**Six-axis industrial robot arm for training and repair workshops**

**Who needs it**
- A state purchasing office equips technical colleges and public repair workshops under one framework tender.
- They use the arm for handling, machine tending and light welding. It comes without its control cabinet.
- 300 arms a year.

**What it must do**
- Carry 10 kg at the tool flange, with the load's centre up to 80 mm off the tool axis.
- Reach 1,540 mm from the base axis to the wrist centre.
- Travel and top speed, base to tool:
  - ±165° at 190°/s
  - 95° forward and 70° back from upright at 173°/s
  - 85° down and 75° up from square at 223°/s
  - ±180° at 250°/s
  - ±115° at 270°/s
  - ±360° at 336°/s
- Bring the two lowest axes to full speed together within 0.4 s, loaded, in daily work.
- Return to a point within ±0.1 mm.

**Safety**
- ISO 10218-1 applies.
- The loaded arm stays up when the power fails.
- Hard stops on the three main axes hold the loaded arm at full speed.
- Trainees touch the arm when it is stopped: no sharp sheet edges, no motor leads within reach of a finger.

**What it must fit**
- Floor plates with four M16 anchors on a 320 mm square.
- Tools to ISO 9409-1-50-4-M6.
- A 220 V three-phase supply, 4 kW on average.
- Workshop hoists: at most 180 kg.

**Where it works**
- Indoors, among dust and weld spatter.
- Bolted to the floor.

**Service**
- The workshop's own fitters change any motor in two hours with hand tools, with the arm still on its anchors.

**Cost**
- Tender price of the arm at most €11,000, in call-offs of about 50.

## Design

## What a stretched arm asks for

The hardest pose is level and stretched, with 10 kg at the flange. I allot 24 kg to the upper arm, 25 to the elbow, 11 to forearm and fork, and 3 to the wrist. The shoulder then holds 9.81 × (24×0.32 + 25×0.69 + 11×1.19 + 3×1.41 + 10×1.52) ≈ 560 N m.

The brief allows 0.4 s to full speed; I size for 0.3 s. The shoulder sees about 60 kg m², so it needs 600 N m more. The base axis sees about 85 kg m² and needs 940 N m.

The links are 640 mm from shoulder to elbow, then 715 mm along the forearm with a 160 mm offset. The shoulder stands 170 mm ahead of the base axis.

## Where the motors sit

| Choice | Taken | Alternative | Why the alternative loses |
|---|---|---|---|
| Elbow drive | at the elbow | at the shoulder, with a parallel link | It saves 9.8 kg × 0.64 m × 9.81 = 62 N m, a ninth of the shoulder's load, but adds a second 640 mm bar and its bearings |
| Base motor | 120 mm beside the axis | on the axis | It blocks the central cable path; cables outside would have to follow 330° of swing |
| Wrist motors | in fork and wrist head | at the elbow, with nested shafts | It saves about 11 N m at the shoulder, but needs shafts and bevel gears through the forearm |
| Large castings | sand | die casting | 300 a year can't carry a die for each of seven aluminium castings |

## Torque, axis by axis

| Axis | Motor, total ratio | Motor speed | Holds / peak need, N m | Rated / peak, N m |
|---|---|---|---|---|
| J1 | 2 kW, 87.5 | 2,770 rpm | 0 / 940 | 490 / 1,225 |
| J2 | 2 kW, 101 | 2,910 | 560 / 1,170 | 760 / 1,960 |
| J3 | 1 kW, 105 | 3,900 | 180 / 430 | 265 / 800 |
| J4 | 400 W, 100 | 4,170 | 16 / – | 70 / 200 |
| J5 | 200 W, 80 | 3,600 | 16 / – | 34 / 74 |
| J6 | 100 W, 50 | 2,800 | 8 / – | 11 / 23 |

Every top speed but J6's lies above the motor's rated speed (2,000 rpm for the 2 kW size, 3,000 for the rest). The motors of J1 to J5 are therefore ordered for short spells at 3,000 and 4,200 rpm.

J1 to J3 get cycloidal reducers, whose angular-contact bearings also carry the links. The wrist gets lighter strain wave units with crossed rollers. J1 and J2 share one motor size, which means one spare and a better price.

Each motor has a brake. J2's holds 13.7 × 101 = 1,380 N m against 560; J3's holds 3.8 × 105 = 400 against 180.

## The geared base axis

A 26-tooth pinion turns the 70-tooth centre gear of a hollow reducer: 70/26 × 32.5 = 87.5. At module 2.5 the centres lie 120 mm apart, and a tube of 42 mm bore stays free for cables.

The price is lost motion. Each gear's teeth are thinned by 0.1 mm, so the wrist can shift by 0.2/87.5/32.5 × 1,543 = 0.11 mm when the load reverses.

## Links that carry the bending

The base is ductile iron: it never moves, so its weight costs no torque. Above it the castings are A356, because iron walls of the same thickness weigh about 2.6 times as much, and both hoist and shoulder would feel it.

The upper arm is a closed box about 116 mm wide at its waist, with walls of about 9 mm. Its shoulder end is open for the screws, so floor and walls thicken there; the floor is 25 mm. The foot of the turret's upright runs out in 20 mm blends.

At 0.3 s I estimate alternating stresses of 52 MPa at the arm's worst notch and 44 MPa in the turret, against 55 to 60 that the castings endure. At 0.2 s these rise to 78 and 65 MPa, so that is for emergency stops only. The controller must hold daily work to 0.4 s, where 52 × 0.3/0.4 = 39 MPa leaves room for flaws in the casting.

At J5, six M5 screws on a 42 mm circle hold the head by friction: 6 × 8.5 kN × 0.1 × 21 mm = 107 N m, above the 74 N m peak.

## Stops in a narrow gap

J1's travel with 1° of overrun each way leaves 28° of the circle, or 76 mm at the buffers' radius of 155 mm. The turret's rib takes 20 mm and two buffers 32 mm, so 24 mm remain for the lug between them. Each buffer has only 14 mm of polyurethane and takes about 70 J. J3 has room for 28 mm and about 105 J.

## Pieces and processes

| Pieces | Material | Process and what it asks |
|---|---|---|
| Base | ductile iron | sand casting, milled; draft, one core |
| Turret, hood, upper arm, elbow housing, forearm tube, fork, wrist head | A356 | sand casting, seats milled or drilled; draft, blends, openings for cores |
| Motor plates, wrist nose, caps, guide pipe, bearing retainer | 6061-T6 | turned; mating seats bored in one chucking where they must align |
| J4 rear plate, fork covers | 6061-T6 | milled from plate |
| Belt adjusters | 6061-T6 | sawn bar, drilled |
| Centre tube, J4 input shaft, trunnion, tool flange | C45 | turned |
| J1 pinion | 16MnCr5 | turned, hobbed, case-hardened, ground |
| Motor covers, guards, belt box, floor plate | DC01 | laser, bent and welded where needed |
| Connector panel, cable riser, motor slides | S235 | laser, tapped |
| Gaskets; battery board | foam; FR4 | laser; etched |

Motors, reducers, belts, pulleys, bearings, seals, buffers and sockets are bought. The large motor covers, fork covers, slides and adjusters are each used twice.

## Cables through five joints

Two sockets at the rear take all wiring. The trunk rises loose through the centre tube and twists over 930 mm between clips: 165° / 0.93 m = 177° a metre. Sleeved loops cross J2 and J3. At J4 the leads run through a pipe of 24 mm bore, and at J5 they form a loose coil round a 45 mm drum.

J1 to J4 have sealed, screw-locked plugs. The J5 plugs and the wrist's inline plugs sit inside the gasketed fork.

## Building and servicing it

1. Screw the J1 reducer into the turret, then fit the base and centre tube.
2. Fit the J1 and J2 drives, then the upper arm.
3. Build the elbow with its J3 and J4 drives and screw it on.
4. Add forearm, fork, wrist head and J5 drive, then the nose with J6.
5. Lay the harness, set the zeros with gauge pins and notches, and close the remaining covers.

J1 to J3 motors lift out with their input gears; the arm is propped first, because the brakes leave with them. The J4 and J5 motors sit on slides that move 6 mm inward to free the belt; the load comes off and the wrist is propped first, because without the belt the brake no longer holds. J6 is the awkward one: the nose comes off, the reducer is opened, and the leads are drawn back through the trunnion.

## Check against the brief

The model doesn't yet have the changes required below before release: it still has the undersized stops on J1 to J3, and lacks the conduits and covers for the leads.

- **Payload:** static torque met on every axis; the least margin is J2's, 560 of 760 N m. Endurance to be tested.
- **Reach:** met, 1,543 mm. J3's upper limit stops 2.4° short of a straight arm.
- **Travel:** met; J1 to J3 touch their buffers 1° beyond the brief's limits. J4 to J6 are drawn for ±180°, ±115° and ±360° and are limited in software. The cables' life is to be tested, J4's first: 180° / 0.592 m = 304° a metre.
- **Speeds:** to be tested with the motors' short-term ratings.
- **Full speed in 0.4 s:** the peak torques suffice at 0.3 s; the motors' torque near top speed and fatigue are to be tested.
- **±0.1 mm:** to be tested, with J1's gear play the main suspect.
- **Holding without power:** met; the least margin is J6's, 0.32 × 50 = 16 N m against 8.
- **Hard stops:** missed on all three axes. On J1 and J2 the payload alone brings ½ × 10 × (1.69 × 3.32)² = 157 J and 105 J against 70 J. They hold up to about 40 % and 50 % of full speed, so the controller must slow each axis first, and the stops can't bound a guarded space. Before release J1 needs larger buffers for at least ½ × 85 × 3.32² = 468 J, with a lug that swings along to make room for them, and J2 needs its lugs further apart, with buffers for at least ½ × 60 × 3.02² = 274 J. The rotors, a motor still driving and, on J2, gravity add to this; the room and the load on the castings have to be worked out. J3's moving mass brings 95 to 100 J, and gravity adds up to 180 × 0.014/0.11 = 23 J while the buffer gives: up to 123 J against 105. It needs taller buffers, with lugs set back to suit, sized for its rotor and a driving motor as well.
- **ISO 10218-1:** missed as far as it rests on the J1 stop; the rest to be assessed.
- **Floor and tool interfaces:** met, with four 18 mm holes for M16 on a 320 mm square, and four M6 threads on a 50 mm circle round a 31.5 mm recess.
- **Mass:** estimated at 150 kg; to be weighed.
- **Supply:** 220 V met. The motors total 5.7 kW, so the 4 kW average is to be tested on real cycles.
- **Dust and spatter:** to be tested.
- **Edges and leads:** missed for the leads, whose loops at J2 and J3, trunk above the hood and branches on turret and elbow can be touched, though only through their sleeves. Before release, closed conduits round the loops and covers over trunk and branches must keep fingers off; the cables' bending room and life are to be tested with them. Sheet covers are tumbled; their edges are to be inspected.
- **Motor change in two hours:** to be tested, J6 first.
- **Price and volume:** not costed; castings and bought drives have to be priced in call-offs of 50 against the €11,000 before release. Sand castings, the shared motor and the repeated pieces serve them.

One more point is open: no air or signal line for the tool runs inside the arm. Grippers and welding torches would need theirs outside; the buyer must say whether that will do.

design.py (build123d, millimetres) builds the pieces and their assembly, and ends with product, the parts list, where each made piece names the folder of its shop programs. Its other words: bodies: what moves as one, the first standing still; joins: how the copies of a body hold; joints: a tree, each at 0 in the pose drawn; couples: gears, screws, belts and cables; order: each copy with the way it comes from, and how far; show: about six seconds of the product at work; stands: false if it is held, hung or bolted down; mounted: what a wall, door or bench holds; yearly: how many are made in a year; spec: the ratings, loads, sizes and flows of such a product; drives: what moves each axis; tools: tool points with their payload; unit: two parts of one bought reducer or screw; harnesses: wires and cables with their ends, holds and runs, cut to length; tolerances: datums, sizes and fits that matter, by piece. Part 1 of 5:

FILE: design.py
"""Six-axis industrial robot arm: 10 kg payload, 1,540 mm reach."""
import math
from collections import namedtuple
from functools import cache

from build123d import *


Servo = namedtuple("Servo", "frame length pilot boss circle screw flange shaft reach key tower")
Tower = namedtuple("Tower", "w length height x z out sockets")  # carries a motor's sockets, z behind the flange: round sealed ones look along x, as out says
Cycloid = namedtuple("Cycloid", "od flange pilot nose tail out_d out_z bore")
Wave = namedtuple("Wave", "od flange nose_d nose tail_d tail out_d out_z cup_d cam_z cam_w disc_z shaft bore")
Belt = namedtuple("Belt", "pitch width back land tooth")
Pulley = namedtuple("Pulley", "belt teeth bore hub key flange")
Bearing = namedtuple("Bearing", "bore od width")
Buffer = namedtuple("Buffer", "length width height screws")
Clip = namedtuple("Clip", "d width screw")
Holes = namedtuple("Holes", "places d depth kind")  # each place is a mouth, its z out of the metal
Bolts = namedtuple("Bolts", "body face points m grip length sunk wall head", defaults=(0, 0, "ISO4762"))  # face: the joint, its z toward the heads; wall: tapped right through

X, Y, Z = Vector(1, 0, 0), Vector(0, 1, 0), Vector(0, 0, 1)
UP, DOWN = (Align.CENTER, Align.CENTER, Align.MIN), (Align.CENTER, Align.CENTER, Align.MAX)
FLIP = Rot(180, 0, 0)


def facing(frame, origin, z_dir, x_dir):
    return frame * Plane(origin, x_dir, z_dir).location


def polar(r, angle):
    return r * math.cos(math.radians(angle)), r * math.sin(math.radians(angle))


def circle_of(d, count, start=0):
    return [polar(d / 2, start + 360 * k / count) for k in range(count)]


def corners(dx, dy, x=0, y=0):
    return [(x + i * dx / 2, y + j * dy / 2) for i, j in ((1, 1), (-1, 1), (-1, -1), (1, -1))]


def pitch_r(pulley):
    return pulley.teeth * pulley.belt.pitch / (2 * math.pi)


def pulley_length(pulley):
    return PULLEY_HUB + 2 * PULLEY_RIM + pulley.belt.width + BELT_PLAY


def pulley_mid(pulley):
    return (PULLEY_HUB + pulley_length(pulley)) / 2


def belt_span(teeth, small, large):
    """Centre distance of two pulleys in an endless belt."""
    free = small.belt.pitch * (teeth - (small.teeth + large.teeth) / 2)
    return (free + math.sqrt(free**2 - 8 * (pitch_r(large) - pitch_r(small)) ** 2)) / 4


# ---------------------------------------------------------------- axes
SHOULDER_X, SHOULDER_Z = 170, 488
ARM_LENGTH, ELBOW_OFFSET, FOREARM_Y, FOREARM_LENGTH, FLANGE_REACH = 640, 160, 44, 715, 125
ARM_LEAN, FOREARM_RISE = 40, 30
J1_RANGE, J4_RANGE, J5_RANGE, J6_RANGE = 165, 180, 115, 360
J2_FORWARD, J2_BACK, J3_DOWN, J3_UP = 95, 70, 85, 75  # from upright, and from square to the upper arm

# ---------------------------------------------------------------- shop standards
PITCH = {3: 0.5, 4: 0.7, 5: 0.8, 6: 1, 8: 1.25, 10: 1.5, 16: 1.5}
TAP_DRILL = {3: 2.5, 4: 3.3, 5: 4.2, 6: 5, 8: 6.8, 10: 8.5, 16: 14.5}
CLEARANCE = {3: 3.4, 4: 4.5, 5: 5.5, 6: 6.6, 8: 9, 10: 11}
COUNTERBORE = {3: 6.5, 4: 8, 5: 9.5, 6: 11, 8: 15, 10: 18}
CAP_HEAD = {3: (5.5, 2.5), 4: (7, 3), 5: (8.5, 4), 6: (10, 5), 8: (13, 6), 10: (16, 8)}  # ISO 4762: head, key
BUTTON_HEAD = {3: (5.7, 2), 4: (7.6, 2.5), 5: (9.5, 3)}  # ISO 7380
SUNK_HEAD = {3: (6.72, 2)}  # ISO 10642
WASHER = {5: Bearing(5.3, 10, 1), 6: Bearing(6.4, 12, 1.6), 8: Bearing(8.4, 16, 1.6), 10: Bearing(10.5, 20, 2)}  # ISO 7089
PINION_WASHER, CAM_WASHER, EARTH_WASHER, EARTH_RING = Bearing(9, 28, 4), Bearing(3.2, 12, 1), Bearing(5.3, 10, 0.6), 1
HEXAGON = {3: 5.5, 4: 7, 5: 8, 6: 10}
CLINCH = {4: (7.9, 5.4), 5: (8.7, 6.4)}  # body, shank
DRAFT, BLEND, LEAD_IN, SHEET = 1.5, 4, 0.5, 1.5
SEAL_LEAD_IN, SEAL_LEAD_ANGLE = 2, 30  # where a shaft seal or an O-ring enters a bore
CORD, GROOVE_DEPTH, GROOVE_W = 2, 1.5, 2.8  # O-rings on spigots
FACE_CORD, FACE_GROOVE_DEPTH, FACE_GROOVE_W = 1.5, 1.15, 2  # O-rings in faces

# ---------------------------------------------------------------- bought drives
SERVO_130 = Servo(130, 160, 110, 6, 145, 8, 12, 22, 55, 6, Tower(40, 48, 53, 0, 44, -1, (17, 12)))
SERVO_80 = Servo(80, 150, 70, 3, 90, 6, 8, 19, 35, 6, Tower(26, 44, 48, 0, 107, 1, (12, 12)))
SERVO_60L = Servo(60, 130, 50, 3, 70, 5, 7, 14, 30, 5, Tower(16, 44, 22, 11, 88, -1, (12, 12)))
SERVO_60S = Servo(60, 100, 50, 3, 70, 5, 7, 14, 26, 5, Tower(16, 30, 8, 0, 62, 0, ()))
SERVO_40 = Servo(40, 92, 30, 2.5, 46, 4, 5, 8, 24, 3, Tower(16, 30, 2, 0, 69, 0, ()))
STATOR_SHARE, BRAKE_SHARE, ROTOR_SHARE = 0.6, 0.86, 0.55  # of a motor's length, length and frame
TOWER_CAP_D, TOWER_CAP_H = 28, 18
RV_50C = Cycloid(222, 22, 186, 19, 20, 170, 25, 66)
RV_80 = Cycloid(189, 20, 160, 15, 17, 140, 37, 38)
RV_42 = Cycloid(159, 16, 130, 11, 17, 110, 32, 32)
RING_PINS, RING_PIN_D, UNIT_GAP = 40, 4, 0.3
WAVE_32 = Wave(147, 11, 120, 10, 115, 32.5, 114, 25, 82, -26, 14, 6, 44, 36)
WAVE_20 = Wave(86, 6, 70, 9, 0, 0, 56, 20, 52, 2.5, 6, 10, 14, 0)
WAVE_17 = Wave(62, 24, 0, 0, 0, 0, 42, 25, 40, 2, 8, 14, 16, 8)
WAVE_END_D, WAVE_END_Z = 62, -39.5  # input end of the J4 unit
HTD_3M, HTD_5M = Belt(3, 9, 0.8, 0.38, 1.15), Belt(5, 15, 1.15, 0.57, 2.05)
PULLEY_22, PULLEY_44, PULLEY_30 = Pulley(HTD_5M, 22, 14, 24, 5, 2.5), Pulley(HTD_5M, 44, 40, 50, 4, 0), Pulley(HTD_3M, 30, 14, 24, 5, 2)
PULLEY_HUB, PULLEY_RIM, BELT_PLAY = 6.5, 1.2, 1.3
J4_BELT, J5_BELT = (85, PULLEY_22, PULLEY_44), (130, PULLEY_30, PULLEY_30)
J4_SPAN, J5_SPAN = belt_span(*J4_BELT), belt_span(*J5_BELT)
BEARING_6812, BEARING_6808, BEARING_6810 = Bearing(60, 78, 10), Bearing(40, 52, 7), Bearing(50, 65, 7)
J1_SEAL, J1_OUTPUT_SEAL, J2_SEAL, J3_SEAL = Bearing(50, 72, 8), Bearing(160, 180, 8), Bearing(140, 160, 10), Bearing(110, 130, 10)
SEAL_SHOULDER = 4
CLIP_26, CLIP_18, CLIP_14, CLIP_10, CLIP_9, CLIP_8, CLIP_6, CLIP_4 = Clip(26, 15, 6), Clip(18, 15, 5), Clip(14, 12, 5), Clip(10, 12, 5), Clip(9, 12, 5), Clip(8, 12, 5), Clip(6, 10, 4), Clip(4.5, 10, 4)
CLIP_WALL, CLIP_LEGS = 2.4, 2
CELL_D, CELL_LENGTH = 26, 50  # ER26500, size C
SOCKET_FLANGE, SOCKET_BODY, SOCKET_CUT, SOCKET_HOLES, SOCKET_Z = (113, 43, 4), (93, 43, 29), (86, 35), (103, 32), (45, 111)  # size 16B bulkhead housing
SOCKET_INSERT, SOCKET_LEVERS, LEVER_T, LEVER_Z, LEVER_PIVOTS, LEVER_PIVOT_D = (78, 30, 14), (130, 53), 3, (9, 23), (56, 57), 8  # two locking levers

# ---------------------------------------------------------------- end stops and zeros
# Each buffer is a polyurethane block on a steel plate, squeezed between two cast lugs. The controller slows each axis before its limit;
# at half their height the flat ones take about 70 J (J1 at 40 % of full speed, J2 at 50 %, stretched out and loaded), the tall ones 105 J (J3 at full speed).
BUFFER, TALL_BUFFER, BUFFER_PLATE = Buffer(40, 30, 16, 20), Buffer(32, 30, 30, 16), 2
OVERRUN = 1  # degrees from the controller's limit to the buffer
J1_BUFFER, J2_BUFFER, J3_BUFFER = (155, 172), (120, 15), (110, 23)  # from the axis, and along it
ZERO_PIN, ZERO_PIN_DEPTH, ZERO_NOTCH, ZERO_NOTCH_LENGTH = 6, 10, 3, 6  # a gauge pin passes two holes, or two notches line up, when an axis is at zero

# ---------------------------------------------------------------- base
DRUM_R, DRUM_TOP_R, DRUM_Z, DRUM_TOP = 183, 178, 8, 153
DRUM_WALL, BASE_DECK, BOX_WALL, BOX_FRAME = 7, 10, 6, 14
FOOT_W, FOOT_R, FOOT_H, SOLE_R = 105, 265, 22, 187
GUSSET_W, GUSSET_H, GUSSET_R = 11, 56, 240
FOOT_BAND_R, FOOT_BAND_TOP = 186, 29
ANCHOR_SQUARE, ANCHOR_D, ANCHOR_SPOT = 320, 18, 34  # for M16
BOX_X, BOX_W, BOX_TOP, NECK_TOP, BOX_STEP = -378, 200, 148, 125, (-299, -279)
BOX_WINDOW, PANEL, PANEL_SCREWS, PANEL_Z = (144, 102), (188, 134, 4), (168, 119), 78
PANEL_FOAM, PANEL_GASKET, PANEL_SPACER_D = 3, 2, 9  # the foam free, and squeezed as far as its spacers let it
J1_SEAT_Z, J1_PAD_R, J1_PAD_Z = 149, 93, 125
J1_LUG_R, J1_LUG_TOP, J1_PLINTH, J1_LUG_RIB_W = (128, 174), 189, (56, 3), 56
SUMP_D, SUMP_DEPTH, DRAIN_ANGLE, DRAIN_Z, DRAIN_RIB_W = 84, 8, 100, 137, 28
BASE_CLIP_X, BASE_CLIP_PAD_Y, BOX_BOSS_Z, FLOOR_PLATE_D, FLOOR_CIRCLE, RIB_BOSS_R, WEEP_D = -215, 9, 22, 360, 334, 11, 6
EARTH_POINTS = [(x, side * 60) for x in (-345, -315) for side in (-1, 1)]  # within a finger's length behind the panel
TUBE_D, TUBE_BORE, TUBE_FLANGE_D, TUBE_FLANGE, TUBE_LENGTH, TUBE_RING_Z = 50, 42, 76, 5, 149, 9

# ---------------------------------------------------------------- turret
TURRET_R, TURRET_Z, TAIL_Z, TAIL_X, DECK_Z = 195, 157, 167, -197, 262
TURRET_WALL, TURRET_DECK, GEAR_CASE_R, J1_CASE_Z = 9, 12, 120, 196
MODULE, PINION_TEETH, WHEEL_TEETH, BACKLASH = 2.5, 26, 70, 0.1
GEAR_SPAN, J1_MOTOR_ANGLE, J1_MOTOR_Z = MODULE * (PINION_TEETH + WHEEL_TEETH) / 2, 135, 285
J1_MOTOR_XY = polar(GEAR_SPAN, J1_MOTOR_ANGLE)
WHEEL_Z, WHEEL_W, WHEEL_BORE, J1_BEARING_Z, SEAL_BOSS_R, SEAL_BOSS_TOP = 224, 20, 54, 248, 46, 272
GEAR_FOOT_Z, GEAR_END_PLAY = 199, 0.3  # the centre gear stands on a bearing in the reducer's carrier; a second one, under a shoulder of the turret, holds its top
PEDESTAL_R, PEDESTAL_ROOM_R, PINION_ROOM_R, PINION_ROOM_Z = 67, 50, 41, 213
PINION_Z, PINION_W, PINION_HUB_D, PINION_LENGTH, PINION_RECESS_D, PINION_RECESS = 223, 22, 42, 55, 30, 5
PINION_RELIEF_D, PINION_RELIEF = 29, (23, 37)  # parts bore and keyway into two short lands, each gauged from its own end
HOUSING_R, HOUSING_Y, CHIN_Z, CHIN_FOOT = 122, (4, 98), 378, (168, 167)
UPRIGHT_POCKET_Y, FRONT_POCKET, UPRIGHT_WEB = (22, 83), 36, 14
ROOT_BLEND, ROOT_PAD, STOP_BLEND = 20, ((20, TURRET_R), (-1.5, 60)), 5  # at the feet of upright and low stop; the hood and the J2 buffer leave room for small blends only
MAIN_RIB_ANGLE, MAIN_RIB_W, MAIN_RIB_BLEND = 35, 16, 12  # under the upright's outer wall
J2_SEAT_Y, J2_PLATE_D = 34, 200
STOP_X, STOP_Y, SHOULDER_COLLAR = (185, 223), -28, (99.5, 105, 119, -14)  # the collar's bore, lip and foot, and the level of its lip
TOP_STOP, TOP_STOP_BLEND, J2_ZERO = (STOP_X, (STOP_Y, HOUSING_Y[0]), (580, 641)), 22, (204, 630)
LOW_STOP, LOW_STOP_HEAD = ((174, 197), (-48, 6), (TAIL_Z, 368)), (212, 310)
APRON_X, APRON_Y, APRON_TOP, APRON_FLOOR, APRON_WALL = 92, (-138, -48), (316, 342), 279, 11
STOP_RIB_W = 20
EYE_BOLTS, TOP_EYE_Y, EYE_THREAD = [(18, -110), (-174, 174), (25, 160)], 70, 22  # for DIN 580 M10, all clear of hood and covers
TOP_EYE_BOSS_R, TOP_EYE_BOSS_H, APRON_LIP = 20, 3, 6
HOOD_X, HOOD_Y, HOOD_TOP, HOOD_WALL = (-194, -35, 88, 124), (-192, -141, -80, -4), 373, 4.5
HOOD_RIDGE, HOOD_NOSE_Z, HOOD_PAD, HOOD_NOTCH = (-111, 22), 314, (-72, -73, 56, 88, 7), (110, 36)
HOOD_EARS, HOOD_EAR_R, HOOD_EAR_H = [(-25, -110), (60, -131), (60, -90), (-178, 6)], 12.5, 7
COVER_W, COVER_R, COVER_Z, COVER_POST, COVER_SLOT = 168, 20, (2, 168), 30, (44, 70)
J1_COVER_RISE = 40
RISER_T, RISER_Y, RISER_Z = 6, (22, 62), (335, 584)
BOARD, BOARD_HOLES, BOARD_XY, BOARD_POST, CELL_XY = (70, 50, 1.6), (62, 42), (-95, -60), 10, (-100, -140)

# ---------------------------------------------------------------- upper arm: x toward the elbow, z outward
HUB_R, WAIST, WAIST_X = (97, 92), 57, 340
ARM_BACK, RIDGE_Z, RIDGE_W, ROOF_ANGLE = 42, 121, 60, 18
HUB_FACE, HUB_TOP, RAMP_X = (-1, 29), (88, 83), (52, 144, 540, 578)
ARM_WALL, ARM_PILOT, HUB_WEB = 9, 4, (28, 53)
RAMP_BLEND, RIM_BLEND = 200, 3
ROOT_FLOOR, ROOT_RING_R, ROOT_X = 57, 75, (150, 270)  # back, floor and hub are thicker where the roof is open, and fade out between these two places
ROOT_WALL = [(-HUB_R[0], 0), (0, 74), (100, 57), (150, 52), (270, 51)]  # the inside of the side walls there
POCKET_R, POST_R, SPOKE_CAP_Z, OPENING_X = 86, 22, 72, (82, 131)
SPOKE_CAP_R, SPOKE_CAP_T, SPOKE_W, SPOKE_H, SPOKE_HUB_R = 85, 4, 8, 13, 22
POCKET_PAD = (105, 20, 22, 72)
DISH_R, DISH_Z, ELBOW_CAP_D, ELBOW_CAP_Z, ELBOW_CAP_T, ELBOW_CAP_SPIGOT = 82, 76, 128, 67, 3, 110
ELBOW_CAP_CIRCLE, J2_SPOT_FACE, OUTLET_D = 118, 22, 6.8
EAR_R, EAR_Z, CLIP_PAD_Z, CORE_HOLE_X, CORE_HOLE_D = 14, 32, 38, 465, 62
J3_LUG_REACH, J3_LUG_RIB, J3_ZERO_Z = 24, (504, 11), 16

# ---------------------------------------------------------------- elbow: x along the forearm, y to its left, origin on J4 above J3
BARREL_R, BARREL_RIM_R, BARREL_X, BARREL_ROOM_R = 74, 78, (-27, 172), 62
BARREL_LUG = (22, 70, 82)
J4_SEAT_X, REAR_PILOT_D = 160, 116
ELBOW_R, ELBOW_Y, NECK_Y, NECK_FRONT, NECK_RAKE, NECK_BLEND, BLOCK_Y = 92, (-71, 20), -50, 155, 30, 25, 55
J3_SEAT_Y, J3_PLATE_D = -45, 162
STOP_PAD = [(84, -30), (84, -104), (91, -124), (125, -124), (139, -98), (139, -30)]  # its flat nose meets the whole of the buffer
STOP_PAD_Y, PAD_RAMP, PAD_HOLE, PAD_RECESS = -83, (-88, -64), (125, -99), (115, -60, 36, 24)  # from this level the pad sinks into the barrel, down to this y
REAR_STOP, REAR_STOP_STEP, NECK_POCKET = ((-129, -70), (-146, -116)), (-94, -68), (106, -100, 23, -36)  # the step clears the upper arm's hub
GUARD_X, GUARD_H, GUARD_LENGTH, GUARD_T, GUARD_TAB = (-60, 66), 114, 173, 2, (56, 16)
PLUG_HOOD_X, PLUG_HOOD_H, PLUG_HOOD_Y, PLUG_HOOD_LEGS = 110, 50, (40, 182), (68, 48)
STAY_XY, STAY = (54, 146), (GUARD_H - PLUG_HOOD_H) // 2 - GUARD_T  # ties the hood's free end to the guard
REAR_PLATE_Y, REAR_PLATE_H, REAR_PLATE_T, REAR_SPIGOT = (-60, 184), 128, 8, 3
BELT_BOX_POST, BELT_BOX_SLOT = 65, (12.5, 13.5, 66)
BELT_BOX_T = 2  # stiff enough to be tumbled
STRIP_WALL, STRIP_LEG = 1, 3  # edge strips where leads pass sheet
J4_COVER_X, J4_COVER_Y, J4_COVER_H, J4_COVER_TAB = 127, (114, 186), 110, 17
SLIDE, SLIDE_SCREWS, SLIDE_TRAVEL, MOTOR_WINDOW = (104, 76, 5), (90, 52), 6, (72, 64)  # the travel inward frees the belt of a pulley's flange
ADJUSTER, ADJUSTER_X, ADJUSTER_Z, ADJUSTER_SCREW = (8, 28, 8), 63, 3.5, 20
J4_SHAFT_D, J4_SHAFT_BORE, J4_SHAFT_FLANGE_D, J4_SHAFT_FLANGE = 43, 32, 68, 6
J4_KEY_LENGTH, J4_KEY_SEAT, REAR_PLATE_PLAY = 16, 2.5, 0.4  # the plate floats until the shaft's bearing has centred it
PIPE_D, PIPE_WALL, PIPE_X, PIPE_FLANGE_D, PIPE_FLANGE_T = 28, 2, (-66, 194), 54, 5

# ---------------------------------------------------------------- forearm, fork and wrist
SKIRT_X, CONE_R, CONE_X, FOREARM_R, COLLAR_R, FORK_X = (173, 185), (68, 59), 255, 42, 46, 432
RIB_W, RIB_H = 24, (56, 46.5)
NOTCH_X, NOTCH_W, NOTCH_FLOOR, NOTCH_ANGLE, J4_OUTPUT_R = 215, 18.5, 41, 22, 51  # the screws' notches are wide enough for a cutter and a washer
FOREARM_ROOM_R, FOREARM_MOUTH_R, FORK_PILOT_D, FORK_PILOT = 35, 16, 80, 3
COLLAR_X = FORK_X - 0.5  # the collar stands back, so that the fork seats on the spigot's end, under its screws
FORK_R, FORK_W, FORK_REAR, FORK_GAP, FORK_GAP_X, FORK_BEVEL = 50, 128, 454, 78, 632, (27, 11)
FORK_FLOOR, FORK_POCKET_R, FORK_ROOM_X, ACCESS_D = 48, 41, (446, 622), 14
FORK_SADDLE, J5_ZERO_R = 51, 42  # the saddle clears the forearm's cast ribs by 3 mm
ZERO_PLUG_D, ZERO_PLUG_LENGTH, ZERO_PLUG_HEAD_D, ZERO_PLUG_HEAD = ZERO_PIN + 0.3, 6, 9, 1  # shuts the fork's gauge hole from inside, and is pulled to set J5's zero
FORK_COVER_T, FORK_COVER_EDGE, FORK_COVER_SKIN, FORK_GASKET, FORK_SCREW_STEP, FORK_SCREW_Z = 14, 6, 2.5, 1.5, 95, 45
FORK_COVER_LIP, FORK_REBATE = 1.5, 1  # the lip seats on the fork when the closed-cell foam gasket is squeezed by a third
HEAD_W, HEAD_FRONT, HEAD_NECK_R, HEAD_LUG = 76, 72, 43, (18, 30, 50)
HEAD_ROOM_X, HEAD_ROOM_Y, HEAD_ROOM_H, NOSE_PILOT_D, NOSE_PILOT = -28, (-22, 26), 48, 64, 3
TRUNNION_Y, TRUNNION_D, TRUNNION_BORE, TRUNNION_CIRCLE, HEAD_BORE, J5_OUTPUT_CIRCLE = 36, 54, 23, 33, 22, 42
RETAINER_T, DRUM_D, DRUM_BORE, DRUM_LENGTH = 2, 45, 42, 25  # the J6 leads coil round a drum on the bearing retainer
DRUM_GATE, DRUM_GATE_DEPTH, DRUM_GATE_ANGLE, TIE_HOLE = 13, 9, -65, 4  # they leave it where its rim is cut back to this far from the axis
COIL_ROOM_R, LINER_T, LINER_W, LINER_ARC = 43.5, 0.5, 26, 216
NOSE_D, NOSE_STEP, NOSE_TIP_D, NOSE_LENGTH, J6_SEAT = 80, 18, 72, 32, 12
FLANGE_D, FLANGE_CIRCLE, FLANGE_RECESS_D, FLANGE_RECESS, FLANGE_PIN, FLANGE_T = 63, 50, 31.5, 6, (6, 7), 12  # ISO 9409-1-50-4-M6
FLANGE_LENGTH, FLANGE_SPIGOT_D = FLANGE_REACH - HEAD_FRONT - J6_SEAT - WAVE_17.out_z, 12
SLIP, CASE_SLIP = 0.04, 0.06  # play: comes off each spigot; off a cycloidal reducer's case
TIGHT, SHAFT_TIGHT = 0.02, 0.01  # interference: of pins and outer rings; of inner rings, k6

# ---------------------------------------------------------------- frames of links and units
FLOOR = Location()
SHOULDER = facing(FLOOR, (SHOULDER_X, 0, SHOULDER_Z), -Y, X)
ARM = SHOULDER * Rot(0, 0, 90 + ARM_LEAN)
FORE = Pos((ARM * Pos(ARM_LENGTH, 0, -FOREARM_Y)).position) * Rot(0, -FOREARM_RISE, 0) * Pos(0, 0, ELBOW_OFFSET)
ELBOW = facing(FORE, (0, 0, -ELBOW_OFFSET), -Y, X)
WRIST = FORE * Pos(FOREARM_LENGTH, 0, 0)
ROLL = facing(FORE, (0, 0, 0), X, Y)
BEND = facing(WRIST, (0, 0, 0), Y, X)
TOOL = facing(WRIST, (0, 0, 0), X, Z)

AT_PANEL = facing(FLOOR, (BOX_X, 0, PANEL_Z), -X, -Y)
AT_SOCKETS = [AT_PANEL * Pos(0, z - PANEL_Z, PANEL_GASKET + PANEL[2]) for z in SOCKET_Z]
AT_TUBE = Pos(0, 0, J1_PAD_Z)
AT_J1_UNIT = Pos(0, 0, J1_CASE_Z - RV_50C.flange) * FLIP
AT_J1_MOTOR = facing(FLOOR, (*J1_MOTOR_XY, J1_MOTOR_Z), -Z, -X)
AT_PINION = Pos(*J1_MOTOR_XY, PINION_Z) * Rot(0, 0, 180)
WHEEL_PHASE = J1_MOTOR_ANGLE * (1 + PINION_TEETH / WHEEL_TEETH) + 180 / WHEEL_TEETH
AT_J2_UNIT = SHOULDER * Pos(0, 0, -J2_SEAT_Y)
AT_J2_MOTOR = SHOULDER * Pos(0, 0, -HOUSING_Y[1])
AT_COVERS = [AT_J1_MOTOR * FLIP * Pos(0, 0, J1_COVER_RISE), AT_J2_MOTOR * FLIP]
AT_RISER = facing(FLOOR, (SHOULDER_X - HOUSING_R, 0, 0), -X, -Y)
AT_BOARD = Pos(*BOARD_XY, DECK_Z + BOARD_POST)
AT_SPOKE_CAP = ARM * Pos(0, 0, SPOKE_CAP_Z)
AT_J3_UNIT = ELBOW * Pos(0, 0, -J3_SEAT_Y)
AT_J3_PLATE = ELBOW * Pos(0, 0, -ELBOW_Y[1])
AT_J3_MOTOR = AT_J3_PLATE * Rot(0, 0, 90)  # its tower points to the rear
AT_GUARD = AT_J3_PLATE * FLIP
AT_PLUG_HOOD = facing(FORE, (PLUG_HOOD_X, sum(PLUG_HOOD_Y) / 2, -ELBOW_OFFSET), -X, -Y)
AT_STAY = facing(FORE, (*STAY_XY, -ELBOW_OFFSET - PLUG_HOOD_H / 2), -Z, X)
AT_J4_UNIT = ROLL * Pos(0, 0, J4_SEAT_X)
AT_REAR_PLATE = ROLL * Pos(0, 0, BARREL_X[0] - REAR_PLATE_T)
AT_J4_MOTOR = AT_REAR_PLATE * Pos(J4_SPAN, 0, 0) * FLIP
AT_J4_SLIDE = AT_J4_MOTOR * Rot(0, 0, 180)
AT_J4_BELT = AT_J4_SLIDE * Pos(0, 0, SERVO_60L.boss + 1 + pulley_mid(PULLEY_22))
AT_J4_SHAFT = AT_J4_UNIT * Pos(0, 0, WAVE_END_Z) * FLIP
AT_BELT_BOX = AT_REAR_PLATE * Pos(sum(REAR_PLATE_Y) / 2, 0, -BELT_BOX_POST - BELT_BOX_T)
AT_J4_COVER = facing(FORE, ((BARREL_X[0] + J4_COVER_X) / 2, J4_COVER_Y[1], 0), -Y, X)
AT_PIPE = ROLL * Pos(0, 0, PIPE_X[1]) * FLIP
AT_J5_UNIT = BEND * Pos(0, 0, -FORK_FLOOR - WAVE_20.flange)
AT_J5_OUTPUT = AT_J5_UNIT * Pos(0, 0, WAVE_20.out_z)
AT_J5_SLIDE = facing(WRIST, (-J5_SPAN, -FORK_FLOOR, 0), -Y, X)
AT_J5_MOTOR = AT_J5_SLIDE * Rot(0, 0, 90)
AT_J5_BELT = AT_J5_SLIDE * Pos(0, 0, WAVE_20.flange + 0.5 + pulley_mid(PULLEY_30))
FORK_MID = (FORK_REAR + FOREARM_LENGTH) / 2
AT_FORK_SIDES = [facing(FORE, (FORK_MID, side * FORK_W / 2, 0), Y * side, X) for side in (-1, 1)]
AT_J5_ZERO = BEND * Pos(-J5_ZERO_R, 0, FORK_FLOOR)
AT_TRUNNION = BEND * Pos(0, 0, TRUNNION_Y)
AT_NOSE = TOOL * Pos(0, 0, HEAD_FRONT)
AT_J6_MOTOR = AT_NOSE * Pos(0, 0, -NOSE_PILOT) * Rot(0, 0, 180)
AT_J6_UNIT = AT_NOSE * Pos(0, 0, J6_SEAT)
AT_FLANGE = AT_J6_UNIT * Pos(0, 0, WAVE_17.out_z)
AT_J4_MOTOR_PULLEY = AT_J4_BELT * Pos(0, 0, -pulley_mid(PULLEY_22)) * Rot(0, 0, 180)
AT_J4_PULLEY = AT_J4_BELT * Pos(J4_SPAN, 0, -pulley_mid(PULLEY_44))
AT_J4_KEY = facing(AT_J4_PULLEY, (PULLEY_44.bore / 2 - J4_KEY_SEAT, 0, pulley_length(PULLEY_44) / 2), X, Z)
AT_J5_PULLEYS = [AT_J5_BELT * Pos(x, 0, -pulley_mid(PULLEY_30)) * Rot(0, 0, 90) for x in (0, J5_SPAN)]

# A buffer's seat is a face of a cast lug, x away from the axis. It lies parallel to the face that it meets, a buffer's height off, at the end of the overrun.
J1_STOPS = [facing(Rot(0, 0, side * (J1_RANGE + OVERRUN)), (J1_BUFFER[0], side * (STOP_RIB_W / 2 + BUFFER.height), J1_BUFFER[1]), -Y * side, X) for side in (1, -1)]
J2_STOPS = [facing(Rot(0, 0, lean - 90), (STOP_X[0] - SHOULDER_X - BUFFER.height, side * J2_BUFFER[0], J2_BUFFER[1]), X, Y * side) for lean, side in ((J2_FORWARD + OVERRUN, 1), (-J2_BACK - OVERRUN, -1))]
J3_STOPS = [facing(Pos(ARM_LENGTH, 0) * Rot(0, 0, rise - 90), (side * J3_BUFFER[0], face + ELBOW_OFFSET - TALL_BUFFER.height, J3_BUFFER[1]), Y, X * side)
            for rise, side, face in ((-J3_DOWN - OVERRUN, 1, STOP_PAD[2][1]), (J3_UP + OVERRUN, -1, REAR_STOP[1][0]))]
BUFFERS = dict(zip(("J1 left", "J1 right", "J2 front", "J2 back", "J3 down", "J3 up"),
                   [("base", seat, BUFFER) for seat in J1_STOPS] + [("upper arm", ARM * seat, size) for stops, size in ((J2_STOPS, BUFFER), (J3_STOPS, TALL_BUFFER)) for seat in stops]))

# Cable clips: the origin is under the screw, the cable runs along y on the -x side
CLIP_POST, FORK_CLIP_POST, TRUNK_POST = 45, 30, 15  # the last holds the trunk over the J1 tube
RISER_CLIPS, GUARD_CLIPS = ("Branch clip", "Motor clip", "Shoulder clip"), ("Elbow clip", "Guard clip", "J4 clip")
CLIPS = {
    "Base clip": (CLIP_18, "base", facing(FLOOR, (BASE_CLIP_X, 16, BOX_BOSS_Z), Z, Y)),
    "Turret clip": (CLIP_18, "turret", AT_RISER * Pos(-28, 501, RISER_T + TRUNK_POST) * Rot(0, 0, 195)),
    "Shoulder clip": (CLIP_14, "turret", AT_RISER * Pos(-32, 574, RISER_T) * Rot(0, 0, 28)),
    "Branch clip": (CLIP_9, "turret", AT_RISER * Pos(-55, 420, RISER_T)),
    "Motor clip": (CLIP_9, "turret", AT_RISER * Pos(-55, 365, RISER_T)),
    "Deck clip": (CLIP_4, "turret", Pos(-52, -32, DECK_Z) * Rot(0, 0, -90)),
    "Battery clip": (CLIP_26, "turret", Pos(*CELL_XY, DECK_Z)),
    "Lower arm clip": (CLIP_14, "upper arm", facing(ARM, (320, 0, CLIP_PAD_Z), -Z, -Y)),
    "Upper arm clip": (CLIP_14, "upper arm", facing(ARM, (365, 0, CLIP_PAD_Z), -Z, -Y)),
    "Elbow clip": (CLIP_14, "elbow", facing(FORE, (GUARD_X[0], 95, -ELBOW_OFFSET - 25), -X, Y)),
    "Guard clip": (CLIP_14, "elbow", facing(FORE, (GUARD_X[0], 66, -ELBOW_OFFSET + 20), -X, -Y)),
    "J4 clip": (CLIP_8, "elbow", facing(FORE, (6, 58, GUARD_H / 2 - ELBOW_OFFSET), Z, -Y)),
    "Pipe clip": (CLIP_10, "elbow", AT_REAR_PLATE * Pos(24, -52, -CLIP_POST) * FLIP),
    "Fork clip": (CLIP_10, "forearm", facing(FORE, (FORK_ROOM_X[0] + 16, -FORK_GAP / 2 + FORK_CLIP_POST, -13), Y, -Z)),
    "Cheek clip": (CLIP_6, "forearm", facing(FORE, (668, FORK_FLOOR, -18), Y, Z)),
}

# ---------------------------------------------------------------- screwed joints, all but the fork covers'
J4_OUTPUT_POINTS = [polar(J4_OUTPUT_R, 90 * k + side * NOTCH_ANGLE) for k in range(4) for side in (-1, 1)]
COVER_POINTS = circle_of(108, 4)
BELT_BOX_POINTS = corners(170, 112, 65)
FORK_COVER_POINTS = [(k * FORK_SCREW_STEP, side * FORK_SCREW_Z) for k in (-1, 0, 1) for side in (-1, 1)]
ADJUSTER_POINTS = [(ADJUSTER_X, -9), (ADJUSTER_X, 9)]
PLUG_HOOD_POINTS = [(88, -14), (88, 14)]
WASHED = {"J2 output screw": "J2 output washer", "J3 output screw": "J3 output washer", "J4 output screw": "J4 output washer", "Fork screw": "Fork washer", "J5 output screw": "J5 output washer"}  # hardened, so that the castings bear the full preload
EARTH_GRIP = EARTH_WASHER.width + EARTH_RING
BOLTS = {  # cap screws are class 12.9; all screws, set screws and standoffs go in with thread lock, which isn't drawn
    **{f"{stop} stop screw": Bolts(body, seat, circle_of(size.screws, 2, 180), 4, BUFFER_PLATE, 8, size.height - BUFFER_PLATE, head="ISO7380") for stop, (body, seat, size) in BUFFERS.items()},
    "J1 case screw": Bolts("turret", Pos(0, 0, J1_CASE_Z) * FLIP, circle_of(208, 8, 22.5), 8, RV_50C.flange, 35),
    "J1 carrier screw": Bolts("base", Pos(0, 0, J1_SEAT_Z) * FLIP, circle_of(130, 9), 10, J1_SEAT_Z - J1_PAD_Z, 40),
    "Centre tube screw": Bolts("base", AT_TUBE * FLIP, circle_of(64, 4, 45), 5, TUBE_FLANGE, 12),
    "Floor plate screw": Bolts("base", Pos(0, 0, DRUM_Z) * FLIP, circle_of(FLOOR_CIRCLE, 4, 45), 4, SHEET, 8, head="ISO7380"),
    "Panel screw": Bolts("base", AT_PANEL, corners(*PANEL_SCREWS) + corners(0, PANEL_SCREWS[1])[::2], 5, PANEL_GASKET + PANEL[2], 16, wall=BOX_FRAME),
    "Socket screw": Bolts("base", AT_PANEL * Pos(0, 0, PANEL_GASKET + PANEL[2]), [p for z in SOCKET_Z for p in corners(*SOCKET_HOLES, 0, z - PANEL_Z)], 4, SOCKET_FLANGE[2], 8, wall=PANEL[2], head="ISO7380"),
    "Earth screw": Bolts("base", Pos(0, 0, BOX_BOSS_Z), EARTH_POINTS, 5, EARTH_GRIP, 10, wall=BOX_BOSS_Z - DRUM_Z),
    "Panel earth screw": Bolts("base", AT_PANEL * Pos(0, 0, PANEL_GASKET) * FLIP, [(62, 0)], 5, EARTH_GRIP, 6, wall=PANEL[2]),
    "J1 motor screw": Bolts("turret", AT_J1_MOTOR * FLIP, circle_of(SERVO_130.circle, 4, 45), 8, SERVO_130.flange, 30),
    "Pinion screw": Bolts("J1 rotor", AT_J1_MOTOR * Pos(0, 0, SERVO_130.reach), [(0, 0)], 8, 6, 20),  # 20 N m, 14 kN
    "J2 case screw": Bolts("turret", AT_J2_UNIT * FLIP, circle_of(174, 12, 15), 8, 55, 70, 9),
    "J2 motor screw": Bolts("turret", AT_J2_MOTOR * FLIP, circle_of(SERVO_130.circle, 4, 45), 8, SERVO_130.flange, 25),
    "J2 gear screw": Bolts("J2 rotor", AT_J2_MOTOR * Pos(0, 0, SERVO_130.reach), [(0, 0)], 8, 33, 45),
    "J3 gear screw": Bolts("J3 rotor", AT_J3_MOTOR * Pos(0, 0, SERVO_80.reach), [(0, 0)], 6, 49, 60),
    "J1 cover screw": Bolts("turret", AT_COVERS[0] * Pos(0, 0, COVER_Z[1]), COVER_POINTS, 4, SHEET, 8, head="ISO7380"),
    "J2 cover screw": Bolts("turret", AT_COVERS[1] * Pos(0, 0, COVER_Z[1]), COVER_POINTS, 4, SHEET, 8, head="ISO7380"),
    "Hood screw": Bolts("turret", Pos(0, 0, DECK_Z), HOOD_EARS, 5, HOOD_EAR_H - 2, 16, 2),
    "Riser screw": Bolts("turret", AT_RISER, [(-52, 450), (-52, 482)], 6, RISER_T, 16),
    "Board screw": Bolts("turret", AT_BOARD, corners(*BOARD_HOLES), 3, BOARD[2], 6),
    "J2 output screw": Bolts("upper arm", ARM * Pos(0, 0, HUB_FACE[0] + ARM_PILOT), circle_of(112, 12, 15), 10, 25, 40),
    "Arm earth screw": Bolts("upper arm", ARM * Pos(408, -16, CLIP_PAD_Z) * FLIP, [(0, 0)], 5, EARTH_GRIP, 10),
    "Spoke cap screw": Bolts("upper arm", AT_SPOKE_CAP, circle_of(24, 3), 4, 8, 16, SPOKE_H - 8),
    "J3 output screw": Bolts("upper arm", ARM * Pos(ARM_LENGTH, 0, HUB_FACE[1] + ARM_PILOT), circle_of(90, 12, 15), 8, 20, 35),
    "Elbow cap screw": Bolts("upper arm", ARM * Pos(ARM_LENGTH, 0, ELBOW_CAP_Z), circle_of(ELBOW_CAP_CIRCLE, 3), 3, ELBOW_CAP_T, 10, head="ISO10642"),
    "Elbow earth screw": Bolts("elbow", facing(FORE, (60, ELBOW_Y[1], -88), Y, X), [(0, 0)], 5, EARTH_GRIP, 10),
    "J3 case screw": Bolts("elbow", AT_J3_UNIT * FLIP, circle_of(146, 12, 15), 6, 58, 70, 7),
    "J3 motor screw": Bolts("elbow", AT_GUARD, circle_of(SERVO_80.circle, 4, 45), 6, SERVO_80.flange, 20),
    "Guard screw": Bolts("elbow", AT_GUARD, corners(36, 93), 4, GUARD_T, 10),
    "Plug hood screw": Bolts("elbow", AT_GUARD * Pos(0, 0, PLUG_HOOD_Y[0] - ELBOW_Y[1]), PLUG_HOOD_POINTS, 4, GUARD_T, 8, head="ISO7380"),
    "Stay screw": Bolts("elbow", AT_STAY * Pos(0, 0, STAY), [(0, 0)], 5, GUARD_T, 10, head="ISO7380"),
    "J4 case screw": Bolts("elbow", AT_J4_UNIT, circle_of(132, 12, 15), 5, WAVE_32.flange, 20),
    "J4 shaft screw": Bolts("J4 input", AT_J4_SHAFT, circle_of(53, 6), 3, J4_SHAFT_FLANGE, 12, wall=6.5),
    "Rear plate screw": Bolts("elbow", AT_REAR_PLATE * Pos(0, 0, REAR_PLATE_T) * FLIP, circle_of(136, 4, 45), 6, REAR_PLATE_T, 20),
    "J4 slide screw": Bolts("elbow", AT_J4_SLIDE, corners(*SLIDE_SCREWS), 4, SLIDE[2], 12, wall=REAR_PLATE_T),
    "J4 motor screw": Bolts("elbow", AT_J4_MOTOR * FLIP, circle_of(SERVO_60L.circle, 4, 45), 5, SERVO_60L.flange, 12, wall=SLIDE[2]),
    "J4 adjuster screw": Bolts("elbow", AT_J4_SLIDE, ADJUSTER_POINTS, 3, ADJUSTER[2], 14, wall=REAR_PLATE_T),
    "J4 cover screw": Bolts("elbow", AT_REAR_PLATE * Pos(0, 0, REAR_PLATE_T) * FLIP, [(176, -44), (176, 44)], 4, REAR_PLATE_T, 12),
    "Belt box screw": Bolts("elbow", AT_REAR_PLATE * Pos(0, 0, -BELT_BOX_POST) * FLIP, BELT_BOX_POINTS, 4, BELT_BOX_T, 8, head="ISO7380"),
    "Pipe screw": Bolts("forearm", AT_PIPE, circle_of(44, 4, 45), 3, PIPE_FLANGE_T, 12),
    "J4 output screw": Bolts("forearm", ROLL * Pos(0, 0, SKIRT_X[1]), J4_OUTPUT_POINTS, 6, NOTCH_X - SKIRT_X[1], 40),
    "Fork screw": Bolts("forearm", ROLL * Pos(0, 0, FORK_X + FORK_PILOT), corners(42, 42), 8, FORK_ROOM_X[0] - FORK_X - FORK_PILOT, 30),  # 28 N m, 20 kN each
    "Fork earth screw": Bolts("forearm", facing(FORE, (618, FORK_FLOOR, 26), Y, X), [(0, 0)], 5, EARTH_GRIP, 8, wall=9),
    "J5 case screw": Bolts("forearm", BEND * Pos(0, 0, -FORK_FLOOR) * FLIP, circle_of(78, 10, 18), 3, WAVE_20.flange, 12, wall=9),
    "J5 slide screw": Bolts("forearm", AT_J5_SLIDE, corners(*SLIDE_SCREWS), 4, SLIDE[2], 12, wall=9),
    "J5 motor screw": Bolts("forearm", AT_J5_MOTOR * FLIP, circle_of(SERVO_60S.circle, 4, 45), 5, SERVO_60S.flange, 12, wall=SLIDE[2]),
    "J5 adjuster screw": Bolts("forearm", AT_J5_SLIDE, ADJUSTER_POINTS, 3, ADJUSTER[2], 16),
    "Belt cover screw": Bolts("forearm", AT_FORK_SIDES[0], FORK_COVER_POINTS, 3, 6, 12, 8),  # 0.6 N m, 1 kN each
    "Cable cover screw": Bolts("forearm", AT_FORK_SIDES[1], FORK_COVER_POINTS, 3, 6, 12, 8),  # 0.6 N m, 1 kN each
    "J5 output screw": Bolts("wrist", AT_J5_OUTPUT, circle_of(J5_OUTPUT_CIRCLE, 6), 5, 7, 16, 63),  # 7.5 N m, 8.5 kN each
    "Trunnion screw": Bolts("wrist", AT_TRUNNION, circle_of(TRUNNION_CIRCLE, 6, 30), 4, FORK_FLOOR - TRUNNION_Y + RETAINER_T, 22, wall=10),
    "Nose screw": Bolts("wrist", AT_NOSE, [polar(35.5, a + b) for a in (0, 180) for b in (-40, 0, 40)], 3, NOSE_STEP, 25, NOSE_LENGTH - NOSE_STEP),
    "J6 motor screw": Bolts("wrist", AT_J6_MOTOR * FLIP, circle_of(SERVO_40.circle, 4, 45), 4, SERVO_40.flange, 12),
    "J6 cam screw": Bolts("J6 rotor", AT_J6_MOTOR * Pos(0, 0, SERVO_40.reach), [(0, 0)], 3, 2, 8, head="ISO7380"),
    "J6 case screw": Bolts("wrist", AT_J6_UNIT, circle_of(55, 6, 30), 3, WAVE_17.flange, 30),
    "Flange screw": Bolts("flange", AT_FLANGE, circle_of(22, 6), 4, 5.5, 12, FLANGE_LENGTH - FLANGE_RECESS - 5.5),
    **{f"{name} screw": Bolts(body, place, [(0, 0)], clip.screw, CLIP_LEGS, 8 if name in RISER_CLIPS + GUARD_CLIPS else 10) for name, (clip, body, place) in CLIPS.items()},
}
POSTS = {  # male-female hexagon standoffs: grip is the body, the stud makes up the length
    "J1 cover post": Bolts("turret", AT_J1_MOTOR * FLIP * Pos(0, 0, COVER_Z[1] - COVER_POST), COVER_POINTS, 4, COVER_POST + J1_COVER_RISE, COVER_POST + J1_COVER_RISE + 8),
    "J2 cover post": Bolts("turret", AT_J2_MOTOR * FLIP * Pos(0, 0, COVER_Z[1] - COVER_POST), COVER_POINTS, 4, COVER_POST, COVER_POST + 8),
    "Board post": Bolts("turret", Pos(*BOARD_XY, DECK_Z), corners(*BOARD_HOLES), 3, BOARD_POST, BOARD_POST + 6),
    "Plug hood post": Bolts("elbow", AT_GUARD, PLUG_HOOD_POINTS, 4, 20, 28),
    "Plug hood stay": Bolts("elbow", AT_STAY, [(0, 0)], 5, STAY, STAY + 6),
    "Belt box post": Bolts("elbow", AT_REAR_PLATE * FLIP, BELT_BOX_POINTS, 4, BELT_BOX_POST, BELT_BOX_POST + 7, wall=REAR_PLATE_T + REAR_SPIGOT),
    "Pipe clip post": Bolts("elbow", CLIPS["Pipe clip"][2] * Pos(0, 0, -CLIP_POST), [(0, 0)], 5, CLIP_POST, CLIP_POST + 7, wall=REAR_PLATE_T + REAR_SPIGOT),
    "Fork clip post": Bolts("forearm", CLIPS["Fork clip"][2] * Pos(0, 0, -FORK_CLIP_POST), [(0, 0)], 5, FORK_CLIP_POST, FORK_CLIP_POST + 8, wall=9),
    "Trunk post": Bolts("turret", CLIPS["Turret clip"][2] * Pos(0, 0, -TRUNK_POST), [(0, 0)], 5, TRUNK_POST, TRUNK_POST + 6, wall=RISER_T),
}
DOWELS = {name: BOLTS[joint]._replace(points=[point], m=d, grip=length / 2, length=length) for name, joint, point, d, length in (  # each clocks a link on the next
    ("J1 dowel", "J1 carrier screw", polar(65, 20), 8, 20), ("J2 dowel", "J2 output screw", (56, 0), 8, 20), ("J3 dowel", "J3 output screw", (45, 0), 6, 12),
    ("J4 dowel", "J4 output screw", (J4_OUTPUT_R, 0), 6, 12), ("Fork dowel", "Fork screw", (29, 0), 6, 12), ("J5 dowel", "J5 output screw", (0, J5_OUTPUT_CIRCLE / 2), 5, 10))}
FACE_RINGS = {  # shut the grease in at the motors and at the reducers' outputs: body, grooved face, inner diameter
    "J1 motor O-ring": ("turret", AT_J1_MOTOR * FLIP, 115), "J1 output O-ring": ("base", BOLTS["J1 carrier screw"].face * FLIP, 95),
    "J2 motor O-ring": ("turret", AT_J2_MOTOR * FLIP, 115), "J2 output O-ring": ("upper arm", BOLTS["J2 output screw"].face * FLIP, 95),
    "J3 motor O-ring": ("elbow", AT_J3_MOTOR * FLIP, 75), "J3 output O-ring": ("upper arm", BOLTS["J3 output screw"].face * FLIP, 75),
    "J6 motor O-ring": ("wrist", AT_J6_MOTOR * FLIP, 33), "J6 case O-ring": ("wrist", AT_J6_UNIT, 44),
}
# Grease goes in on the motor's side of each main reducer and comes out on its output side
INLETS = [Bolts(body, face, [port], 6, 0, 5, wall=wall) for body, face, port, wall in (
    ("turret", facing(Pos(*J1_MOTOR_XY), (-PEDESTAL_R, 0, DECK_Z + 13), -X, Y), (0, 0), PEDESTAL_R - PEDESTAL_ROOM_R + 1),
    ("turret", AT_J2_MOTOR * FLIP * Rot(0, 0, -90), (73, 0), 26), ("elbow", AT_GUARD, (50, -36), 31))]
OUTLETS = [Bolts("upper arm", facing(ARM * Pos(x, 0) * Rot(0, 0, angle), (r, 0, z), X, Z), [(0, 0)], 8, -1, 8) for x, angle, r, z in ((0, 60, HUB_R[0] - 0.5, 14), (ARM_LENGTH, 90, HUB_R[1] + 1, 44))]
DRAIN = Bolts("base", facing(Rot(0, 0, DRAIN_ANGLE), (DRUM_TOP_R + 1, 0, DRAIN_Z), X, Z), [(0, 0)], 16, -1, 10)


# ================================================================ features
def places(bolts, at=FLOOR, z=0):
    """Where a joint's screws stand, z above its face, seen from a piece that lies at `at`."""
    return [at.inverse() * bolts.face * Pos(x, y, z) for x, y in bolts.points]


def tapped(at, *joints):
    found = [BOLTS.get(j) or POSTS[j] if isinstance(j, str) else j for j in joints]
    return [Holes(places(b, at), b.m, b.wall or b.length - b.grip + 1.5 * PITCH[b.m], "through tap" if b.wall else "tap") for b in found]

def passed(at, *joints):
    found = [BOLTS[j] for j in joints]
    sunk = [Holes(places(b, at, b.grip + b.sunk), WASHER[b.m].od + 1 if j in WASHED else COUNTERBORE[b.m], b.sunk, "counterbore") for j, b in zip(joints, found) if b.sunk]
    return [Holes(places(b, at, b.grip), CLEARANCE[b.m], b.grip, "countersunk" if b.head == "ISO10642" else "through") for b in found] + sunk


def pinned(at, name, head_side=True):
    """A dowel's reamed hole, in the piece under the screws' heads or in the one that they draw."""
    b = DOWELS[name]
    return [Holes([place * FLIP if head_side else place for place in places(b, at)], b.m, b.grip + 1, "dowel")]


def grooved(at, *rings):
    return [Holes([at.inverse() * face], d + FACE_CORD, FACE_GROOVE_DEPTH, "groove") for _, face, d in map(FACE_RINGS.get, rings)]


def bore(mouth, d, depth, kind="seat", at=FLOOR):
    """A "seat" is an H7 fit with a lead-in, a "sealed seat" has a longer one; a "recess" only gives room."""
    return [Holes([at.inverse() * mouth], d, depth, kind)]


def zero_notch(mouth, at):
    return bore(mouth, ZERO_NOTCH, ZERO_NOTCH_LENGTH, "notch", at)


def drill(holes):
    for h in holes:
        if h.kind == "groove":
            add(h.places[0] * turned(corners(FACE_GROOVE_W, h.depth, h.d / 2, -h.depth / 2), mode=Mode.PRIVATE), mode=Mode.SUBTRACT)
            continue
        with Locations(*h.places):
            Cylinder(h.d / 2, h.depth, align=DOWN, mode=Mode.SUBTRACT)
            if h.kind == "tap":
                Cylinder(TAP_DRILL[h.d] / 2, h.depth + 2 * PITCH[h.d], align=DOWN, mode=Mode.SUBTRACT)
            if h.kind == "dowel":
                Cylinder(h.d / 2 - 0.1, h.depth + 1, align=DOWN, mode=Mode.SUBTRACT)
            if h.kind == "blind":
                with Locations((0, 0, -h.depth)):
                    Cone(0, h.d / 2, 0.3 * h.d, align=DOWN, mode=Mode.SUBTRACT)
            if h.kind == "seat":
                Cone(h.d / 2, h.d / 2 + LEAD_IN, LEAD_IN, align=DOWN, mode=Mode.SUBTRACT)
            if h.kind == "sealed seat":
                Cone(h.d / 2, h.d / 2 + SEAL_LEAD_IN * math.tan(math.radians(SEAL_LEAD_ANGLE)), SEAL_LEAD_IN, align=DOWN, mode=Mode.SUBTRACT)
            if h.kind == "countersunk":
                Cone(h.d / 2, SUNK_HEAD[3][0] / 2, (SUNK_HEAD[3][0] - h.d) / 2, align=DOWN, mode=Mode.SUBTRACT)


def outline(points, radius=0):
    with BuildSketch() as sketch:
        Polygon(*(points if area_of(points) > 0 else points[::-1]), align=None)
        if radius:
            fillet(sketch.vertices(), radius)
    return sketch.sketch


def area_of(points):
    return sum(a[0] * b[1] - b[0] * a[1] for a, b in zip(points, [*points[1:], points[0]])) / 2


def between(xs, ys, radius=0):
    return outline([(xs[0], ys[0]), (xs[1], ys[0]), (xs[1], ys[1]), (xs[0], ys[1])], radius)


def centred(w, h, radius=0, x=0, y=0):
    return outline(corners(w, h, x, y), radius)


def prism(sketch, start, end, plane=Plane.XY, taper=0, mode=Mode.ADD):
    """A sketch drawn from one level of a plane to another."""
    return extrude(plane.offset(start) * sketch, amount=abs(end - start), dir=plane.z_dir * math.copysign(1, end - start), taper=taper, mode=mode)


def boss(x, y, r, start, end, plane=Plane.XY, taper=DRAFT, mode=Mode.ADD):
    """A round boss or pocket, r at its start, that narrows toward its end."""
    with Locations(plane.location * Pos(x, y, start) * (FLIP if end < start else FLOOR)):
        if taper:
            return Cone(r, r - abs(end - start) * math.tan(math.radians(taper)), abs(end - start), align=UP, mode=mode)
        return Cylinder(r, abs(end - start), align=UP, mode=mode)


def disc(d, start, end, mode=Mode.ADD):
    return boss(0, 0, d / 2, start, end, taper=0, mode=mode)


def stepped(outside, inside=(), edge=LEAD_IN):
    """The half section (r, z) of a turned piece from its steps (diameter, from, to), with all outer corners chamfered."""
    points = [(d / 2, z) for d, *ends in outside for z in ends]
    points += [(d / 2, z) for d, *ends in inside for z in ends][::-1] or [(0, points[-1][1]), (0, points[0][1])]
    section = []
    for k, p in enumerate(points):
        a, b = Vector(*points[k - 1]) - Vector(*p), Vector(*points[(k + 1) % len(points)]) - Vector(*p)
        cut = min(edge, 0.4 * a.length, 0.4 * b.length)
        section += [tuple(Vector(*p) + v.normalized() * cut)[:2] for v in (a, b)] if p[0] and cut > 0.15 and a.cross(b).Z < 0 else [p]
    return section


def turned(section, plane=Plane.XZ, mode=Mode.ADD, blended=()):
    """A half section (r, z) turned about its plane's second axis; its corners at the blended radii are rounded."""
    with BuildSketch(mode=Mode.PRIVATE) as half:
        add(outline(section))
        if blended:
            fillet([v for v in half.vertices() if round(v.X, 3) in blended], BLEND)
    return revolve(plane * half.sketch, axis=Axis(plane.origin, plane.y_dir), mode=mode)


def folded(points, t=SHEET):
    """The section of a sheet along a centre line, bent to an inner radius of one thickness."""
    with BuildSketch() as sketch:
        with BuildLine():
            FilletPolyline(*points, radius=1.5 * t)
        trace(line_width=t)
    return sketch.sketch


def tray(w, h, walls, t=SHEET):
    """A sheet w by h over all, on z = 0, with walls of these heights at -x, +x, -y and +y."""
    for size, across, (low, high), plane in ((w, h, walls[:2], Plane.XZ), (h, w, walls[2:], Plane.YZ)):
        mid, flat = (size - t) / 2, size / 2 - 2 * t
        line = ([(-mid, low), (-mid, t / 2)] if low else [(-flat, t / 2)]) + ([(mid, t / 2), (mid, high)] if high else [(flat, t / 2)])
        prism(folded(line, t), 2 * t - across / 2, across / 2 - 2 * t, plane)


def gear_outline(teeth):
    """Involute teeth of 20 degrees, the first on +x."""
    pitch, pressure = MODULE * teeth / 2, math.radians(20)
    base, root, tip = pitch * math.cos(pressure), pitch - 1.25 * MODULE, pitch + MODULE
    start = max(base, root)

    def half(r):
        roll = math.acos(min(base / r, 1))
        return math.degrees((math.pi * MODULE / 2 - BACKLASH) / (2 * pitch) + math.tan(pressure) - pressure - math.tan(roll) + roll)

    with BuildSketch() as sketch:
        with BuildLine():
            for k in range(teeth):
                mid = 360 * k / teeth
                for side in (-1, 1):
                    ThreePointArc(*[polar(r, mid + side * half(r)) for r in (start, (start + tip) / 2, tip)])
                    if root < start:
                        Line(polar(root, mid + side * half(start)), polar(start, mid + side * half(start)))
                Line(polar(tip, mid - half(tip)), polar(tip, mid + half(tip)))
                Line(polar(root, mid + half(start)), polar(root, mid + 360 / teeth - half(start)))
        make_face()
    return sketch.sketch


def key_top(shaft, key):
    return shaft / 2 + 0.4 * key


def keyed_bore(shaft, key, start, end):
    """A hub's bore with its DIN 6885 keyway on +x."""
    disc(shaft, start, end, Mode.SUBTRACT)
    if key:
        prism(between((0, key_top(shaft, key) + 0.4), (-key / 2, key / 2)), start, end, mode=Mode.SUBTRACT)


def lug_plan(seats, inner, outer):
    """The wedge between two buffers' seats, from this far before their middles to this far beyond."""
    return [tuple((seats[k] * Pos(x, 0)).position)[:2] for k, x in ((0, -inner), (0, outer), (1, outer), (1, -inner))]


SIDE = Plane.XZ  # sketches in x and z; levels count toward -y
ALONG = Plane((0, 0, 0), Y, -Z)  # half sections that turn about x


# ================================================================ base
@cache
def base_body():
    with BuildPart() as base:
        turned([(0, DRUM_Z), (DRUM_R, DRUM_Z), (DRUM_TOP_R, DRUM_TOP), (0, DRUM_TOP)])
        prism(between((BOX_X - 12, -DRUM_R / 2), (-BOX_W / 2, BOX_W / 2)), DRUM_Z, BOX_TOP, taper=DRAFT)
        with BuildPart(mode=Mode.SUBTRACT):  # the neck is lower, for the turret's tail to pass
            prism(outline([(BOX_STEP[0], BOX_TOP), (BOX_STEP[1], NECK_TOP), (0, NECK_TOP), (0, BOX_TOP)]), -BOX_W, BOX_W, SIDE)
            turned([(0, DRUM_Z), (DRUM_R, DRUM_Z), (DRUM_TOP_R, DRUM_TOP), (0, DRUM_TOP)], mode=Mode.SUBTRACT)
        split(bisect_by=Plane.YZ.offset(BOX_X))
        fillet([e for e in base.edges().filter_by(GeomType.LINE) if e.center().Z > NECK_TOP - 1 and abs(e.center().Y) > 0.4 * BOX_W], 5)
        prism(between((2 - J1_LUG_R[1], 6 - J1_LUG_R[0]), (-J1_PLINTH[0] / 2, J1_PLINTH[0] / 2), 8), DRUM_TOP, DRUM_TOP + J1_PLINTH[1], taper=30)
        prism(outline(lug_plan(J1_STOPS, J1_BUFFER[0] - J1_LUG_R[0], J1_LUG_R[1] - J1_BUFFER[0])), DRUM_TOP, J1_LUG_TOP)
        turned([(0, DRUM_Z), (FOOT_BAND_R, DRUM_Z), (FOOT_BAND_R - 0.5, FOOT_BAND_TOP), (DRUM_R - 4, FOOT_BAND_TOP + 4), (0, FOOT_BAND_TOP + 4)], blended=[FOOT_BAND_R - 0.5])
        with BuildPart(mode=Mode.PRIVATE) as foot:
            prism(between((DRUM_R - 30, FOOT_R), (-FOOT_W / 2, FOOT_W / 2), 6), DRUM_Z, GUSSET_H, taper=DRAFT)
            prism(outline([(DRUM_R - 12, GUSSET_H), (GUSSET_R, FOOT_H), (FOOT_R, FOOT_H), (FOOT_R, GUSSET_H)]), -FOOT_W, FOOT_W, SIDE, mode=Mode.SUBTRACT)
            inner = FOOT_W / 2 - GUSSET_W
            prism(outline([(-inner, FOOT_H), (inner, FOOT_H), (inner + 3, GUSSET_H + 10), (-inner - 3, GUSSET_H + 10)], 4), 0, FOOT_R, Plane.YZ, mode=Mode.SUBTRACT)
            fillet([e for e in foot.edges() if e.length > 40 and abs(e.center().Y) > inner + GUSSET_W / 2 and FOOT_H + 8 < e.center().Z < GUSSET_H - 8], BLEND)
            prism(between((SOLE_R, FOOT_R), (-FOOT_W / 2, FOOT_W / 2), 6), DRUM_Z, 0, taper=DRAFT)
        with PolarLocations(0, 4, 45):
            add(foot.part)
    return base.part
